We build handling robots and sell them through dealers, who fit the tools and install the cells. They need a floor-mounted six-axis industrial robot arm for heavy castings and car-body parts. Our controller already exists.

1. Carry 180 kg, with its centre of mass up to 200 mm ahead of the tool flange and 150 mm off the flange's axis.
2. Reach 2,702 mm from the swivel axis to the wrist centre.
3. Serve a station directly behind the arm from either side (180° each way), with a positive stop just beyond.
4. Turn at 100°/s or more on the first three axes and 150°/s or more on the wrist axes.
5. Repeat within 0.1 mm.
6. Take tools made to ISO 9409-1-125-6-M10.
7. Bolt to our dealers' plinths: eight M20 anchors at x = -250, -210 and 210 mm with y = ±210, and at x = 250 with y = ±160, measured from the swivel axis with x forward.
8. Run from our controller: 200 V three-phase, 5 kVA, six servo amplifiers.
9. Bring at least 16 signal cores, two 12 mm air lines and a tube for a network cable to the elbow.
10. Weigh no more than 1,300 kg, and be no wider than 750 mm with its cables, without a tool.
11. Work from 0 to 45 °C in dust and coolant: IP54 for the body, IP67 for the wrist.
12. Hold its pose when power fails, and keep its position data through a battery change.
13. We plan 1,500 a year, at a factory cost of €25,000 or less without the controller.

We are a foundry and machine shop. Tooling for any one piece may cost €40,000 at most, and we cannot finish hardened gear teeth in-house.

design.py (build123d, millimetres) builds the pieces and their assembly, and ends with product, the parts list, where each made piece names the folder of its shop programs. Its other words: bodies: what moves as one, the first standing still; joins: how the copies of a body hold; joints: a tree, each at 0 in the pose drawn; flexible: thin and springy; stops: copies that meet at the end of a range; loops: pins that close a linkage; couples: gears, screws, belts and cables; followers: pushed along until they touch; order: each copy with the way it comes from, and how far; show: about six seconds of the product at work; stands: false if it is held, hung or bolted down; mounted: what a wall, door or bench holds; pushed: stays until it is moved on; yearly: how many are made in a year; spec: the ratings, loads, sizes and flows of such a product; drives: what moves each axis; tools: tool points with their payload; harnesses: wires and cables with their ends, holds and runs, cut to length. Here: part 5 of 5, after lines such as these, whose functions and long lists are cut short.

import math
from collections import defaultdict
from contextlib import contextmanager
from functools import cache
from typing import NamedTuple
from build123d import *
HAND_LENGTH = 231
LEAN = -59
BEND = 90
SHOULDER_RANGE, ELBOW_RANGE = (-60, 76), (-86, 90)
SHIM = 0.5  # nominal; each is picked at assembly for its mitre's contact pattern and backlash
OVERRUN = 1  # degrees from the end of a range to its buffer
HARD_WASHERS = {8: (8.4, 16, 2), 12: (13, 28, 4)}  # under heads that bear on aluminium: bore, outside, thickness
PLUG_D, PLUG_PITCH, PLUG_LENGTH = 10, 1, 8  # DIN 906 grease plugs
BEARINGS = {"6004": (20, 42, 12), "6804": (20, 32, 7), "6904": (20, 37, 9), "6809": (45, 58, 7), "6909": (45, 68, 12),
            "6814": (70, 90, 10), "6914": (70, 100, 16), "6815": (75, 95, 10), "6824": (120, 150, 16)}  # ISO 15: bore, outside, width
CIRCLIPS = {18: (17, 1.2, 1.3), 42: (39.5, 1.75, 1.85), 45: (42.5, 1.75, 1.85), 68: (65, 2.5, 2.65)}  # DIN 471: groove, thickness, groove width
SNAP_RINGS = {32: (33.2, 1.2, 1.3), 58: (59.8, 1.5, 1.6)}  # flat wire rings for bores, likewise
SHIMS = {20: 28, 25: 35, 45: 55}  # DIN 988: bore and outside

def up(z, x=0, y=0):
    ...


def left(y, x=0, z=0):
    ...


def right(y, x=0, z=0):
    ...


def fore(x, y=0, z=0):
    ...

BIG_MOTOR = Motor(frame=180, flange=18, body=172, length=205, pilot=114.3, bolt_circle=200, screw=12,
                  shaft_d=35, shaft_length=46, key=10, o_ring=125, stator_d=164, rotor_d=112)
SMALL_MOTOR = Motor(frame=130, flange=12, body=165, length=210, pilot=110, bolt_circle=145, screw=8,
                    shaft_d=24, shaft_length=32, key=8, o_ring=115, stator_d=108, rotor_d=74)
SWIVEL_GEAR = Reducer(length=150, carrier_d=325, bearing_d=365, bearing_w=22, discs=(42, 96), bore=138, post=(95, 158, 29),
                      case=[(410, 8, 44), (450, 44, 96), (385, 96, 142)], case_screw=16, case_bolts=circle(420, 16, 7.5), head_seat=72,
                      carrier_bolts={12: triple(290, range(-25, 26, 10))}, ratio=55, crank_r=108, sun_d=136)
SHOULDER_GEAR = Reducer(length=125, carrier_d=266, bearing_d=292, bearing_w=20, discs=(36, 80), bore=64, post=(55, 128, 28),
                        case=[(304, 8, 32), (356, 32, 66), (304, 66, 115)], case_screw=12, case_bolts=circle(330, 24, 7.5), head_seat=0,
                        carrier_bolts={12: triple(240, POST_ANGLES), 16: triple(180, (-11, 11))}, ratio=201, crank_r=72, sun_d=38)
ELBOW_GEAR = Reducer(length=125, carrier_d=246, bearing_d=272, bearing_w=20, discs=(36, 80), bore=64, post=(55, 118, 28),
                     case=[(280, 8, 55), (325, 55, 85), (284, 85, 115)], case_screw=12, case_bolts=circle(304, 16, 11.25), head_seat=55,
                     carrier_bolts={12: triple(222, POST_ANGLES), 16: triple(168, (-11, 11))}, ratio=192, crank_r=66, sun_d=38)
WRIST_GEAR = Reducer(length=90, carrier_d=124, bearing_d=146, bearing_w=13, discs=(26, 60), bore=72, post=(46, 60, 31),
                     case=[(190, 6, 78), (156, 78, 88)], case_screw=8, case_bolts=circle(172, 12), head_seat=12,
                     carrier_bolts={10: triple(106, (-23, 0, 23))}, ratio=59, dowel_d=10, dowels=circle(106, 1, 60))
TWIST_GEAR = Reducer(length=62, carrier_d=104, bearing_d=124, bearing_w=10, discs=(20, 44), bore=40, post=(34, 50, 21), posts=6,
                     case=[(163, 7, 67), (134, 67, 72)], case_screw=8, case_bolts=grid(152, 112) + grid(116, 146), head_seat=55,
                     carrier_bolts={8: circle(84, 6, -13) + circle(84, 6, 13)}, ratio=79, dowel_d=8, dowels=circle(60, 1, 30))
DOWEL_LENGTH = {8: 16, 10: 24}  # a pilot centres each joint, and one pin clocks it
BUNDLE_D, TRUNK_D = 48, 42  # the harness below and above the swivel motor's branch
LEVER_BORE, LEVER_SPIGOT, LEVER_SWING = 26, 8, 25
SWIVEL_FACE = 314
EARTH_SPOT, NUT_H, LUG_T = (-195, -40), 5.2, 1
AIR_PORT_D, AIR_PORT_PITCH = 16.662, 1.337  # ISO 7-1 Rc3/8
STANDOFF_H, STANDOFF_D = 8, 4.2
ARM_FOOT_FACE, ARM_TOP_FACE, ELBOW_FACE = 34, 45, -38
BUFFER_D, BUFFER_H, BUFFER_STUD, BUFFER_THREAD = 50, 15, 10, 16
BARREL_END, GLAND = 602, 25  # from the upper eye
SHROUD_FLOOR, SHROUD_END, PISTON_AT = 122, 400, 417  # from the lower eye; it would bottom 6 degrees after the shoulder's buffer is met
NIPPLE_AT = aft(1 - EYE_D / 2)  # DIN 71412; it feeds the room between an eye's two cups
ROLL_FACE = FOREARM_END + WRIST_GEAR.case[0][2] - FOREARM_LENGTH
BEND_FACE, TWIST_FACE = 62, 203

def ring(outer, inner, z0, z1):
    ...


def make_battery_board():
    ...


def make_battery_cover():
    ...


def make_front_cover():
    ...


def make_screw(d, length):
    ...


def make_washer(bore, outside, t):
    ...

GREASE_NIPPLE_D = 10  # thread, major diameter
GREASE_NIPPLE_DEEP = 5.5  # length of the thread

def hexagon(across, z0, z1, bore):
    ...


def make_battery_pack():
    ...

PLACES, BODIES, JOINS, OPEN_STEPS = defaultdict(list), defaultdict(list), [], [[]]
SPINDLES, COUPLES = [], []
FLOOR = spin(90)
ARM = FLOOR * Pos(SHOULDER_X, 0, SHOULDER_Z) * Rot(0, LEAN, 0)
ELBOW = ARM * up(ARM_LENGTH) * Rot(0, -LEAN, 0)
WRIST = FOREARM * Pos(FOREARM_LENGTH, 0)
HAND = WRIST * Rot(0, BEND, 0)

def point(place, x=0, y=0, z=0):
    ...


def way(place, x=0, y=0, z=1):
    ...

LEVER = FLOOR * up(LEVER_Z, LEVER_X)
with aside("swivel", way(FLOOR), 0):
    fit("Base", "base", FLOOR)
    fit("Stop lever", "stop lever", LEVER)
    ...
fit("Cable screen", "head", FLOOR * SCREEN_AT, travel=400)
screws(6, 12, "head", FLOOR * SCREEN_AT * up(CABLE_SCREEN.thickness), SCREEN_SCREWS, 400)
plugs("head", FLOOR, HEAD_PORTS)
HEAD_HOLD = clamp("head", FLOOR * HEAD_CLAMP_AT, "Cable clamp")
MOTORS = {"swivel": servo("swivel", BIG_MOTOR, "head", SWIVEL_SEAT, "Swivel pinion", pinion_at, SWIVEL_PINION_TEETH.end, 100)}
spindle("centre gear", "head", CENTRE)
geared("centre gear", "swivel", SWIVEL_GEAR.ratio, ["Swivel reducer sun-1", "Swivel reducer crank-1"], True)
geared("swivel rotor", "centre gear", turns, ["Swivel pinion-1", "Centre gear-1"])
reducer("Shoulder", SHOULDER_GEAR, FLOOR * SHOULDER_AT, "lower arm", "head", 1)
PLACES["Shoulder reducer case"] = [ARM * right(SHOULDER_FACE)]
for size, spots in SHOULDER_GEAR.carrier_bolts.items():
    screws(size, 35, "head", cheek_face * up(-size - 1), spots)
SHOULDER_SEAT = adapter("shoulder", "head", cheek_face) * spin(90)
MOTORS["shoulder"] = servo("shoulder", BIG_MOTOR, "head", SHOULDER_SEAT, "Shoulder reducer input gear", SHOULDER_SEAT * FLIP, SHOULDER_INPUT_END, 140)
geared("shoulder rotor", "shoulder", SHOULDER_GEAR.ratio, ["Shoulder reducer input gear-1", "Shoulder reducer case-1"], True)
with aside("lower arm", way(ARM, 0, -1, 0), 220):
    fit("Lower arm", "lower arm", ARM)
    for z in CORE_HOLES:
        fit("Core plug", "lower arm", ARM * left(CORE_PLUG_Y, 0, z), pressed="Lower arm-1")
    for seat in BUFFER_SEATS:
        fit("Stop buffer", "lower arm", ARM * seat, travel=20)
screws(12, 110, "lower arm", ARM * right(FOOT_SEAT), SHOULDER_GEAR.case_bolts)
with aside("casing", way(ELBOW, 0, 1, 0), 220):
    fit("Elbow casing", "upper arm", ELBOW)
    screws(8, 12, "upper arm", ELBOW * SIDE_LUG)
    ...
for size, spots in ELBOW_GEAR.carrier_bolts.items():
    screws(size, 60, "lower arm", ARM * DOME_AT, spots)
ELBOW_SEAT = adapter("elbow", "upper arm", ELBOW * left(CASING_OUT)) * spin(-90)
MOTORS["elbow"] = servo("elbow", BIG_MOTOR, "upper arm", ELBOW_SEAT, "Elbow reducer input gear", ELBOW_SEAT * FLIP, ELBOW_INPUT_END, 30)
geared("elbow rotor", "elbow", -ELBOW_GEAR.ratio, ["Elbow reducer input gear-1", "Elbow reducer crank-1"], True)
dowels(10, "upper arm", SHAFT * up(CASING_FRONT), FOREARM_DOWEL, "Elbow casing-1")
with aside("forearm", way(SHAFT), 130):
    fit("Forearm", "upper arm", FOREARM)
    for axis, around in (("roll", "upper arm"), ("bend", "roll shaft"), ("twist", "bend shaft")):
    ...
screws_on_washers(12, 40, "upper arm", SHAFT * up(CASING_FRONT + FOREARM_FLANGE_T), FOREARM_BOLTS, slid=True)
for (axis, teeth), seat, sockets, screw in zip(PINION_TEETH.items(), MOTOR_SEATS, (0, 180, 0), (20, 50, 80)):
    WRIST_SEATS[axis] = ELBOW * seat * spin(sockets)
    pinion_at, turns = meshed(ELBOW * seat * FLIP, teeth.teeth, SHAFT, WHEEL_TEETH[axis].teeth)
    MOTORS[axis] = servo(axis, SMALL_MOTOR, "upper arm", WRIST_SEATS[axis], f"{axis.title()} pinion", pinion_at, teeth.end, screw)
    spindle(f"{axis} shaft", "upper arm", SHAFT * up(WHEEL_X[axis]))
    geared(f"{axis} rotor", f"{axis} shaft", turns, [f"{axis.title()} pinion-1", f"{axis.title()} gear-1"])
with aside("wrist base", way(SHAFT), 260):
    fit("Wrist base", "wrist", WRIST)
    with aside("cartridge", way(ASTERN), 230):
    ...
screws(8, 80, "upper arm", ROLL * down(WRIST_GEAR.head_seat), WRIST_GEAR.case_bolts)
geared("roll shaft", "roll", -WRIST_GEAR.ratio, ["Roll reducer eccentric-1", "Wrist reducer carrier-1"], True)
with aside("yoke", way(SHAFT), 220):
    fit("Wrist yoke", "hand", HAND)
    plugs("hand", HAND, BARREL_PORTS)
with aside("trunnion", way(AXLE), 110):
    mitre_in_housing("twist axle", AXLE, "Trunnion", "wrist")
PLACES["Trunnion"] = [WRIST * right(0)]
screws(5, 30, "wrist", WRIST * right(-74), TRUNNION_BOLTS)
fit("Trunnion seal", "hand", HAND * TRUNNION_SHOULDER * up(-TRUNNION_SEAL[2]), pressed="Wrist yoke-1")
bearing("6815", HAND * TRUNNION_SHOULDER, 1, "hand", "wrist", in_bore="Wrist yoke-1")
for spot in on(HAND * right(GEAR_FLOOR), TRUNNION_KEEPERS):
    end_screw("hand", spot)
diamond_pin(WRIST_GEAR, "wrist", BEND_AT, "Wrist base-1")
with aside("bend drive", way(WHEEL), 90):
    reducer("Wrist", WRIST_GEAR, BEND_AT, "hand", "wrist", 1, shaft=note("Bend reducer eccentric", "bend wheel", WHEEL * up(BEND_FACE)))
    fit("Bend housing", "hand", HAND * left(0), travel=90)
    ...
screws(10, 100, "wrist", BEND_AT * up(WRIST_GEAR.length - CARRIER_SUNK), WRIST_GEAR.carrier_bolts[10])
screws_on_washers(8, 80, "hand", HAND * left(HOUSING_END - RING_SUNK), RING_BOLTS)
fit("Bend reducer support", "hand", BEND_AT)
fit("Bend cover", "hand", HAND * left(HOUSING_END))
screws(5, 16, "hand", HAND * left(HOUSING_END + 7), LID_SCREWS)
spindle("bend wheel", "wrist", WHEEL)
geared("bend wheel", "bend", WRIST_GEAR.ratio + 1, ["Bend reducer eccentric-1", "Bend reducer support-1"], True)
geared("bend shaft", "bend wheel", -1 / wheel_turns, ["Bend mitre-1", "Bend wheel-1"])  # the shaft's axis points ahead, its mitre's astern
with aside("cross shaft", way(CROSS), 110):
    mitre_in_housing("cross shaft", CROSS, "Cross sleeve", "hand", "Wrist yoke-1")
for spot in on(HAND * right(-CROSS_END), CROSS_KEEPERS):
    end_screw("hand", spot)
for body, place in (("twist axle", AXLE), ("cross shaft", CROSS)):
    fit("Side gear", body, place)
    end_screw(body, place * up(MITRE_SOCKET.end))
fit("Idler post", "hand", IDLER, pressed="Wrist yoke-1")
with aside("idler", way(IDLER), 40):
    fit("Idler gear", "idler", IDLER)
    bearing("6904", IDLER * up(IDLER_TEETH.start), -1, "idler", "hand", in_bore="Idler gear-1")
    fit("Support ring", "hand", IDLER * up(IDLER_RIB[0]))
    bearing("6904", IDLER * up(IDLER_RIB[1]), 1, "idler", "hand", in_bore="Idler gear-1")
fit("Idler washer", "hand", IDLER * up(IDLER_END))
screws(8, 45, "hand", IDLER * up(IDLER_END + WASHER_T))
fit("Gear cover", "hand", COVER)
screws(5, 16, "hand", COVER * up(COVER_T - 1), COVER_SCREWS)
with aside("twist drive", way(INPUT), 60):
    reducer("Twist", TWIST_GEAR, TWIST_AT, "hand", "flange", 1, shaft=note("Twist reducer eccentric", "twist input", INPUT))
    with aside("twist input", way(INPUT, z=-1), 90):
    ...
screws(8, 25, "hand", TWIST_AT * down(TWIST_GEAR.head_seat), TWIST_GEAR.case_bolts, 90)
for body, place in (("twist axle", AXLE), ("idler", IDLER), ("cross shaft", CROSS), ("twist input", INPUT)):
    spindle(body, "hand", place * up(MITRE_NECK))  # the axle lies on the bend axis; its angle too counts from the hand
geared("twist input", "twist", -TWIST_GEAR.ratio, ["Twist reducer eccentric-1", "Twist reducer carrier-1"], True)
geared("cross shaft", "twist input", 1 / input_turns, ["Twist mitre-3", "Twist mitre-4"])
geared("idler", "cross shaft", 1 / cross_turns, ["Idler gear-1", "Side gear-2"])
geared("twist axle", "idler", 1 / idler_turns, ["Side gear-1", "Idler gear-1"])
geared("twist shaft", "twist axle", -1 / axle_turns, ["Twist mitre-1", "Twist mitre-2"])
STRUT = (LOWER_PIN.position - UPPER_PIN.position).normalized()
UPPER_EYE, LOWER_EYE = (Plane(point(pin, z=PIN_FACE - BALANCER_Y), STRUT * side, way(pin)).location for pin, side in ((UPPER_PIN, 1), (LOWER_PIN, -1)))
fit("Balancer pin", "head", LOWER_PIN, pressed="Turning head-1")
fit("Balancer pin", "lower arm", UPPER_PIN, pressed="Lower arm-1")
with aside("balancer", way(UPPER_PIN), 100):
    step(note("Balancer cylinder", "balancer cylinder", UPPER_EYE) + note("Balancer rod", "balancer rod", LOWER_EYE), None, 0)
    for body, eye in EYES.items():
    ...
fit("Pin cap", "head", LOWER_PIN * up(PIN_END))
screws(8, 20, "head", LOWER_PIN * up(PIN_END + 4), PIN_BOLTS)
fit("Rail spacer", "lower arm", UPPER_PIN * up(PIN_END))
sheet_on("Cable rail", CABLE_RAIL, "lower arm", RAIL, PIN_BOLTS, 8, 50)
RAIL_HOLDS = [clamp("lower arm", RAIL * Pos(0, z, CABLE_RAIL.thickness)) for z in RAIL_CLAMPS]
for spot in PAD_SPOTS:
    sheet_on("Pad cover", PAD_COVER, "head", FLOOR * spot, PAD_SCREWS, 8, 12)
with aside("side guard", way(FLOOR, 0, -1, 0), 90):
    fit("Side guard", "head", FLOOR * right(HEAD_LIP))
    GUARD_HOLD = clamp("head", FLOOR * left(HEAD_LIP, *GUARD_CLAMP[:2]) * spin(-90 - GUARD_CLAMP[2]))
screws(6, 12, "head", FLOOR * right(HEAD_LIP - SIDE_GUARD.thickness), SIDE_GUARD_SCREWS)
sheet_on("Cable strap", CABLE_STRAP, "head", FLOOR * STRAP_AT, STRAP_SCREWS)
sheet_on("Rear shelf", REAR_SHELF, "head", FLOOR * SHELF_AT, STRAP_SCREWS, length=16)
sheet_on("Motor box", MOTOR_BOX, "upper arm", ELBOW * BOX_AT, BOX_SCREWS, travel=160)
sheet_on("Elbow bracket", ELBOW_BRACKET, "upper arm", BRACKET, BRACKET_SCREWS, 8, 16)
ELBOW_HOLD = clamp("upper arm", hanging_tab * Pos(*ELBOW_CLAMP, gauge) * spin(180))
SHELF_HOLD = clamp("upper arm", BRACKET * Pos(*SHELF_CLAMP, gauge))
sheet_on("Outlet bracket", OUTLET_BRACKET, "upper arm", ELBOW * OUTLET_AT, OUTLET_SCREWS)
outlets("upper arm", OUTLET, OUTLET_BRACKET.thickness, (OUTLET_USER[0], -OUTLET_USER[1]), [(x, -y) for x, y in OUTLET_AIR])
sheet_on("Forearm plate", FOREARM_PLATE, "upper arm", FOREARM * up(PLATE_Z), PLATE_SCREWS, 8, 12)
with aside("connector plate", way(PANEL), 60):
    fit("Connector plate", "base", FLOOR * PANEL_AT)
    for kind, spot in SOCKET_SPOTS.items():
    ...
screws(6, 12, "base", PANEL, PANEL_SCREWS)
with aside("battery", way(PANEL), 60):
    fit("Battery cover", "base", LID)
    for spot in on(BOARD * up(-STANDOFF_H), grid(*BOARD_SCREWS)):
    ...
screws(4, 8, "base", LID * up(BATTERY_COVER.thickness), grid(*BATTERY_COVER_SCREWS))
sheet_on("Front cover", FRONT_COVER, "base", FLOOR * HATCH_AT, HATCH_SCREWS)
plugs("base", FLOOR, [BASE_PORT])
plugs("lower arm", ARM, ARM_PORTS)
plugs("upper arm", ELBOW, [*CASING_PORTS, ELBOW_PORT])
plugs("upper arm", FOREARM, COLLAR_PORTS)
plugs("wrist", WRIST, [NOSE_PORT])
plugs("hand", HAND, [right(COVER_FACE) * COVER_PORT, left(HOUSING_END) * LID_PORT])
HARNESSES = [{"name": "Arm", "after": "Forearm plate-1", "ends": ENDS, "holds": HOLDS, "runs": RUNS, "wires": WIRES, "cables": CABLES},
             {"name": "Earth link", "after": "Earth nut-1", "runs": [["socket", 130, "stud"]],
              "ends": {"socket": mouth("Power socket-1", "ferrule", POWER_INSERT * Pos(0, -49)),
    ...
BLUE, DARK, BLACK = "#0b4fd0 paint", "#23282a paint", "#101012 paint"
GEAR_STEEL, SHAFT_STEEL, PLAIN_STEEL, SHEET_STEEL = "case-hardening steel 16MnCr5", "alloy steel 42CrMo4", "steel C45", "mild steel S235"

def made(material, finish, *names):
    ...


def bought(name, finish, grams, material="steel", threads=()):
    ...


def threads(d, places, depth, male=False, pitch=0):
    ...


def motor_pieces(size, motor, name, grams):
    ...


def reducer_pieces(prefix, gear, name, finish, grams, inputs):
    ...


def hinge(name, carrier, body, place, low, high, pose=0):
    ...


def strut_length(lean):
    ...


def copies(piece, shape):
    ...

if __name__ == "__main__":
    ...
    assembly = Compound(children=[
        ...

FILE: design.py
        *copies("Earth nut", hexagon(10, 0, NUT_H, 6)),  # Earth nut
        *copies("Battery cover", make_battery_cover()),  # Battery cover
        *copies("Standoff", ring(STANDOFF_D, 3, 0, STANDOFF_H)),  # Standoff
        *copies("Battery board", make_battery_board()),  # Battery board
        *copies("Battery pack", make_battery_pack()),  # Battery pack
        *copies("Front cover", make_front_cover()),  # Front cover
        *copies("Hard washer 8", make_washer(*HARD_WASHERS[8])),  # Hard washer 8
        *copies("Hard washer 12", make_washer(*HARD_WASHERS[12])),  # Hard washer 12
        *copies("Screw M3x6", make_screw(3, 6)),  # Screw M3x6
        *copies("Screw M4x8", make_screw(4, 8)),  # Screw M4x8
        *copies("Screw M5x8", make_screw(5, 8)),  # Screw M5x8
        *copies("Screw M5x12", make_screw(5, 12)),  # Screw M5x12
        *copies("Screw M5x16", make_screw(5, 16)),  # Screw M5x16
        *copies("Screw M5x30", make_screw(5, 30)),  # Screw M5x30
        *copies("Screw M6x12", make_screw(6, 12)),  # Screw M6x12
        *copies("Screw M6x16", make_screw(6, 16)),  # Screw M6x16
        *copies("Screw M6x20", make_screw(6, 20)),  # Screw M6x20
        *copies("Screw M8x12", make_screw(8, 12)),  # Screw M8x12
        *copies("Screw M8x16", make_screw(8, 16)),  # Screw M8x16
        *copies("Screw M8x20", make_screw(8, 20)),  # Screw M8x20
        *copies("Screw M8x25", make_screw(8, 25)),  # Screw M8x25
        *copies("Screw M8x30", make_screw(8, 30)),  # Screw M8x30
        *copies("Screw M8x45", make_screw(8, 45)),  # Screw M8x45
        *copies("Screw M8x50", make_screw(8, 50)),  # Screw M8x50
        *copies("Screw M8x65", make_screw(8, 65)),  # Screw M8x65
        *copies("Screw M8x80", make_screw(8, 80)),  # Screw M8x80
        *copies("Screw M8x100", make_screw(8, 100)),  # Screw M8x100
        *copies("Screw M8x140", make_screw(8, 140)),  # Screw M8x140
        *copies("Screw M10x20", make_screw(10, 20)),  # Screw M10x20
        *copies("Screw M10x25", make_screw(10, 25)),  # Screw M10x25
        *copies("Screw M10x100", make_screw(10, 100)),  # Screw M10x100
        *copies("Screw M12x35", make_screw(12, 35)),  # Screw M12x35
        *copies("Screw M12x40", make_screw(12, 40)),  # Screw M12x40
        *copies("Screw M12x50", make_screw(12, 50)),  # Screw M12x50
        *copies("Screw M12x60", make_screw(12, 60)),  # Screw M12x60
        *copies("Screw M12x110", make_screw(12, 110)),  # Screw M12x110
        *copies("Screw M12x170", make_screw(12, 170)),  # Screw M12x170
        *copies("Screw M16x35", make_screw(16, 35)),  # Screw M16x35
        *copies("Screw M16x50", make_screw(16, 50)),  # Screw M16x50
        *copies("Screw M16x60", make_screw(16, 60)),  # Screw M16x60
    ])

product = {
    "name": "Six-axis industrial robot arm, 180 kg, 2702 mm",
    "yearly": 1500,
    "pieces": {
        **made("ductile iron", BLUE, "Base", "Turning head", "Lower arm", "Elbow casing"),
        **made("aluminium A356", BLUE, "Forearm", "Wrist base", "Wrist yoke", "Gear cover"),
        **made("aluminium 6061-T6", BLUE, "Bend housing", "Bend cover"),
        **made(GEAR_STEEL, "bright steel", "Swivel pinion", "Centre gear", "Roll pinion", "Bend pinion", "Twist pinion", "Roll gear", "Bend gear",
               "Twist gear", "Side gear", "Idler gear", "Bend mitre", "Bend wheel", "Twist mitre"),
        **made(GEAR_STEEL, "ground steel", "Balancer pin"),
        **made(SHAFT_STEEL, "bright steel", "Roll shaft", "Bend shaft", "Twist shaft", "Bend coupling", "Twist coupling"),
        **made(SHAFT_STEEL, "zinc steel", "Stop pin"),
        **made(PLAIN_STEEL, "bright steel", "Bevel cartridge", "Trunnion", "Cross sleeve", "Idler post", "Mitre spacer"),
        **made(PLAIN_STEEL, BLUE, "Motor adapter", "Pin cap", "Rail spacer"),
        **made("structural steel S355", "zinc steel", "Stop dog"),
        **made(PLAIN_STEEL, "zinc steel", "Stop lever", "Lever bush"),
        **made(PLAIN_STEEL, "blackened steel", "Cable tube"),
        **made(PLAIN_STEEL, "#c9b45a zinc steel", "Tool flange"),
        **made(SHEET_STEEL, "#a08c48 zinc steel", "Pad cover", "Connector plate"),
        **made(SHEET_STEEL, DARK, "Side guard", "Cable strap", "Rear shelf", "Cable screen", "Cable rail", "Elbow bracket", "Outlet bracket", "Floor plate"),
        **made(SHEET_STEEL, "#55585f paint", "Motor box"),
        **made(SHEET_STEEL, "#9aa0a6 paint", "Forearm plate"),
        **made(SHEET_STEEL, "zinc steel", "Battery cover"),
        **made(SHEET_STEEL, BLUE, "Front cover"),
        **made("aluminium 6061-T6", "aluminium", "Sump cover"),
        **made("acetal (POM)", "white plastic", "Glide liner"),
        **made("FR4", "green", "Battery board"),
        **motor_pieces("Large", BIG_MOTOR, "AC servo motor 200 V 4.4 kW, 28 N m (71 peak), to 4000 rpm, 180 flange, with 24 V brake to hold 30 N m and absolute encoder",
                       (5200, 8600, 5600, 2900, 500, 280)),
        **motor_pieces("Small", SMALL_MOTOR, "AC servo motor 200 V 1.8 kW, 11.5 N m (29 peak), to 4000 rpm, 130 flange, with 24 V brake to hold 9 N m and absolute encoder",
                       (2500, 3400, 1700, 1400, 350, 130)),
        **reducer_pieces("Swivel", SWIVEL_GEAR, "hollow two-stage cycloidal reducer, 3200 N m, 55:1, sealed", BLUE, (34000, 38000, 2900, 8000, 1100),
                         {"Swivel reducer sun": 5800}),
        **reducer_pieces("Shoulder", SHOULDER_GEAR, "two-stage cycloidal reducer, 4900 N m, 201:1, sealed", BLUE, (13000, 32000, 1600, 6000, 1500),
                         {"Shoulder reducer input gear": 1600}),
        **reducer_pieces("Elbow", ELBOW_GEAR, "two-stage cycloidal reducer, 4900 N m, 192:1, sealed", "blackened steel", (9000, 24000, 1400, 4600, 1300),
                         {"Elbow reducer input gear": 800}),
        **reducer_pieces("Wrist", WRIST_GEAR, "hollow single-stage cycloidal reducer, 1000 N m, 59:1, sealed", BLUE, (6700, 3400, 420, 1250),
                         {"Roll reducer eccentric": 1700, "Bend reducer eccentric": 2600, "Bend reducer support": 430}),
        **reducer_pieces("Twist", TWIST_GEAR, "single-stage cycloidal reducer, 620 N m, 79:1, sealed", BLUE, (5000, 2000, 260, 440), {"Twist reducer eccentric": 580}),
        **{piece: bought("nitrogen gas spring balancer 95/45, stroke 270, 24 to 28 kN, with eyes and rod shroud", BLUE, g,
                         threads=threads(PLUG_D, [NIPPLE_AT], PLUG_LENGTH, pitch=PLUG_PITCH))
           for piece, g in (("Balancer cylinder", 24000), ("Balancer rod", 16000))},
        **{f"Bearing {size} {side} ring": bought(f"ball bearing {size}-2RS C3, {d} x {outside} x {w}", "ground steel",
                                                 round(share * (outside ** 2 - d ** 2) * w / 220), "bearing steel")
           for size, (d, outside, w) in BEARINGS.items() for side, share in (("outer", 0.65), ("inner", 0.35))},
        "Needle bearing": bought("sealed drawn cup needle bearing HK5022-RS, 50 x 58 x 22", "ground steel", 76, "bearing steel"),
        "Thrust washer": bought("PTFE-lined steel thrust washer 52 x 78 x 2", "bright steel", 39),
        "Grease nipple": bought("grease nipple M10x1, DIN 71412 A, straight", "zinc steel", 6.1, "zinc steel", threads(GREASE_NIPPLE_D, [Pos()], GREASE_NIPPLE_DEEP, True, PLUG_PITCH)),
        "Stop buffer": bought("polyurethane stop buffer 50 x 15, 92 Shore A, on a steel plate with stud M10 x 16", "black rubber", 70, "rubber",
                              threads(BUFFER_STUD, [Pos()], BUFFER_THREAD, True)),
        "Stop sleeve": bought("polyurethane buffer sleeve 32 x 46 x 19, 92 Shore A", "black rubber", 20, "rubber"),
        "Tube seal": bought("rotary shaft seal 100 x 120 x 12, type A, nbr", "black rubber", 85, "rubber"),
        "Input seal": bought("rotary shaft seal 60 x 80 x 8, type A, fkm", "black rubber", 44, "rubber FKM"),  # 12.6 m/s at the lip
        "Shaft seal": bought("rotary shaft seal 70 x 100 x 10, type A, nbr", "black rubber", 75, "rubber"),
        "Trunnion seal": bought("rotary shaft seal 75 x 90 x 8, type A, nbr", "black rubber", 36, "rubber"),
        **{f"Shim {d}": bought(f"shim ring {d} x {outside} x {SHIM}, steel, DIN 988", "bright steel", round((outside ** 2 - d ** 2) * SHIM / 162, 1))
           for d, outside in SHIMS.items()},
        "Support ring": bought("support ring 20 x 28 x 2, hardened steel, DIN 988", "bright steel", 5),
        **{f"Hard washer {d}": bought(f"hardened washer {bore} x {outside} x {t}, 300 HV", "blackened steel", round((outside ** 2 - bore ** 2) * t / 162))
           for d, (bore, outside, t) in HARD_WASHERS.items()},
        **{f"Snap ring {d}": {**bought(f"flat wire circlip for a bore, SB {d} x {t}", "blackened steel", round(d * t / 20, 1), "spring steel"), "flexible": True}
           for d, (_, t, _) in SNAP_RINGS.items()},
        **{f"Circlip {d}": {**bought(f"shaft circlip DIN 471 {d} x {t}", "blackened steel", round(d * d * t / 480, 1), "spring steel"), "flexible": True}
           for d, (_, t, _) in CIRCLIPS.items()},
        "Dowel 10": bought(f"hardened dowel pin ISO 8734 10 m6 x {DOWEL_LENGTH[10]}", "ground steel", 15),
        **{f"Diamond pin {d}": bought(f"hardened diamond locating pin {d} x {length}, shank m6, head f7", "ground steel", round(d * d * length / 190))
           for d, length in DOWEL_LENGTH.items()},
        "Earth nut": {"bought": "ISO4032 M6"},
        "Tube grommet": bought("open polyamide edge grommet for a 90 bore", "black plastic", 14, "PA6"),
        "End washer": bought("heavy washer 5.3 x 24 x 2.5", "zinc steel", 8),
        "Idler washer": bought("hardened washer 8.4 x 24 x 2.5, 300 HV", "blackened steel", 8),
        "Large washer": bought("large washer 10.5 x 34 x 2.5", "zinc steel", 16),
        "Core plug": bought("cup plug DIN 443, 70", BLUE, 65),
        "Grease plug": bought("taper screw plug DIN906 M10x1, steel, hexagon socket 5", "blackened steel", 4,
                              threads=threads(PLUG_D, [Pos()], PLUG_LENGTH, True, PLUG_PITCH)),
        "Cable clamp": bought(f"rubber-lined saddle clamp {BUNDLE_D}", "zinc steel", 110),
        "Trunk clamp": bought(f"rubber-lined saddle clamp {TRUNK_D}", "zinc steel", 120),
        "Power socket": bought("heavy-duty bulkhead connector 24B, modular: 12 contacts 40 A for 10 mm2, 24 contacts 16 A for 4 mm2, and earth terminal, 500 V", "grey paint", 380, "aluminium"),
        "Signal socket": bought("heavy-duty bulkhead connector 24B, 64 crimp contacts, 250 V 10 A", "grey paint", 320, "aluminium"),
        "User socket": bought("circular flange connector M23, 19 pins, 150 V 8 A, with cap", "nickel", 60, "brass"),
        "Bulkhead union": bought("push-in bulkhead union, 12 mm tube to Rc3/8, 10 bar", "nickel", 60, "brass",
                                 threads(20, [Pos()], 22, True, 1.5) + threads(AIR_PORT_D, [up(14)], 12, pitch=AIR_PORT_PITCH)),
        "Lock nut": bought("hex lock nut M20x1.5, 24 across flats, 3 high", "nickel", 5, "brass", threads(20, [up(3)], 3, pitch=1.5)),
        "Battery pack": bought("lithium battery pack 3.6 V 8 Ah in its holder, with lead", "black plastic", 70, "ABS"),
        "Standoff": {"bought": "STANDOFF M3x8"},
        **{piece: {"bought": piece.replace("Screw", "ISO4762")} for piece in PLACES if piece.startswith("Screw")},
    },
    "bodies": BODIES,
    "joins": JOINS,
    "joints": [
        hinge("swivel", "base", "head", FLOOR * up(SWIVEL_FACE), -180, 180),
        hinge("shoulder", "head", "lower arm", ARM * left(ARM_FOOT_FACE), *SHOULDER_RANGE, LEAN),
        hinge("elbow", "lower arm", "upper arm", ELBOW * right(0), *ELBOW_RANGE, LEAN),
        hinge("roll", "upper arm", "wrist", WRIST * fore(ROLL_FACE), -360, 360),
        hinge("bend", "wrist", "hand", WRIST * left(0), -125, 125, BEND),
        hinge("twist", "hand", "flange", HAND * fore(TWIST_FACE), -360, 360),
        {"name": "balancer swing", "type": "hinge", "on": "lower arm", "moves": "balancer cylinder", "at": UPPER_EYE.position, "axis": way(UPPER_EYE)},
        {"name": "balancer stroke", "type": "slide", "on": "balancer cylinder", "moves": "balancer rod", "at": point(UPPER_EYE, BARREL_END), "axis": STRUT,
         "range": [BARREL_END + SHROUD_FLOOR - strut_length(LEAN), BARREL_END - GLAND + PISTON_AT - strut_length(LEAN)]},
        hinge("stop lever", "base", "stop lever", LEVER, -LEVER_SWING, LEVER_SWING),
        *SPINDLES,
    ],
    "loops": [{"between": ["balancer rod", "head"], "at": LOWER_EYE.position, "axis": way(LOWER_EYE)}],
    "couples": COUPLES,
    "followers": [{"joint": "stop lever", "between": ["Stop lever-1", "Stop dog-1"], "pushed": True}],

    "stops": [{"joint": joint, "at": limit + side * OVERRUN - LEAN, "between": [f"{buffer}-{k}", casting]}
              for joint, limits, buffer, casting in (("shoulder", SHOULDER_RANGE, "Stop buffer", "Turning head-1"), ("elbow", ELBOW_RANGE, "Stop sleeve", "Lower arm-1"))
              for k, limit, side in zip((1, 2), limits, (-1, 1))]
    + [{"joint": "stop lever", "at": side * LEVER_SWING, "between": ["Stop lever-1", "Base-1"]} for side in (-1, 1)],
    "drives": [{"joint": joint, "by": MOTORS[joint], "rated": rated, "peak": peak, "speed": speed, "brake": True, **coupled}
               for joint, rated, peak, speed, coupled in (
                   ("swivel", 3200, 8000, 125, {}), ("shoulder", 4400, 11000, 115, {}), ("elbow", 4300, 10000, 125, {}),
                   ("roll", 1000, 2000, 182, {}), ("bend", 1000, 2000, 175, {"with": "roll"}), ("twist", 618, 1300, 265, {"with": "bend"}))],
    "tools": [{"on": "Tool flange-1", "at": point(HAND, HAND_LENGTH), "payload_kg": 180}],
    "harnesses": HARNESSES,
    "order": OPEN_STEPS[0],
    "show": [{"move": {"swivel": -50, "shoulder": 95, "elbow": 60, "bend": -35, "twist": 40}, "seconds": 1.6},
             {"move": {"swivel": -10, "shoulder": 55, "elbow": 70, "bend": 15, "twist": 0}, "seconds": 1.1},
             {"move": {"swivel": 60, "shoulder": 80, "elbow": 85, "roll": 90, "bend": -130, "twist": -180}, "seconds": 1.7},
             {"move": {"swivel": 0, "shoulder": 0, "elbow": 0, "roll": 0, "bend": 0, "twist": 0}, "seconds": 1.8}],
    "spec": {"grams": 1140000,
             "volts": 200, "watts": 5000, "mates": [["Tool flange-1", "PCD 125"]]},
    "stands": False,
    "mounted": ["Base-1"],
}
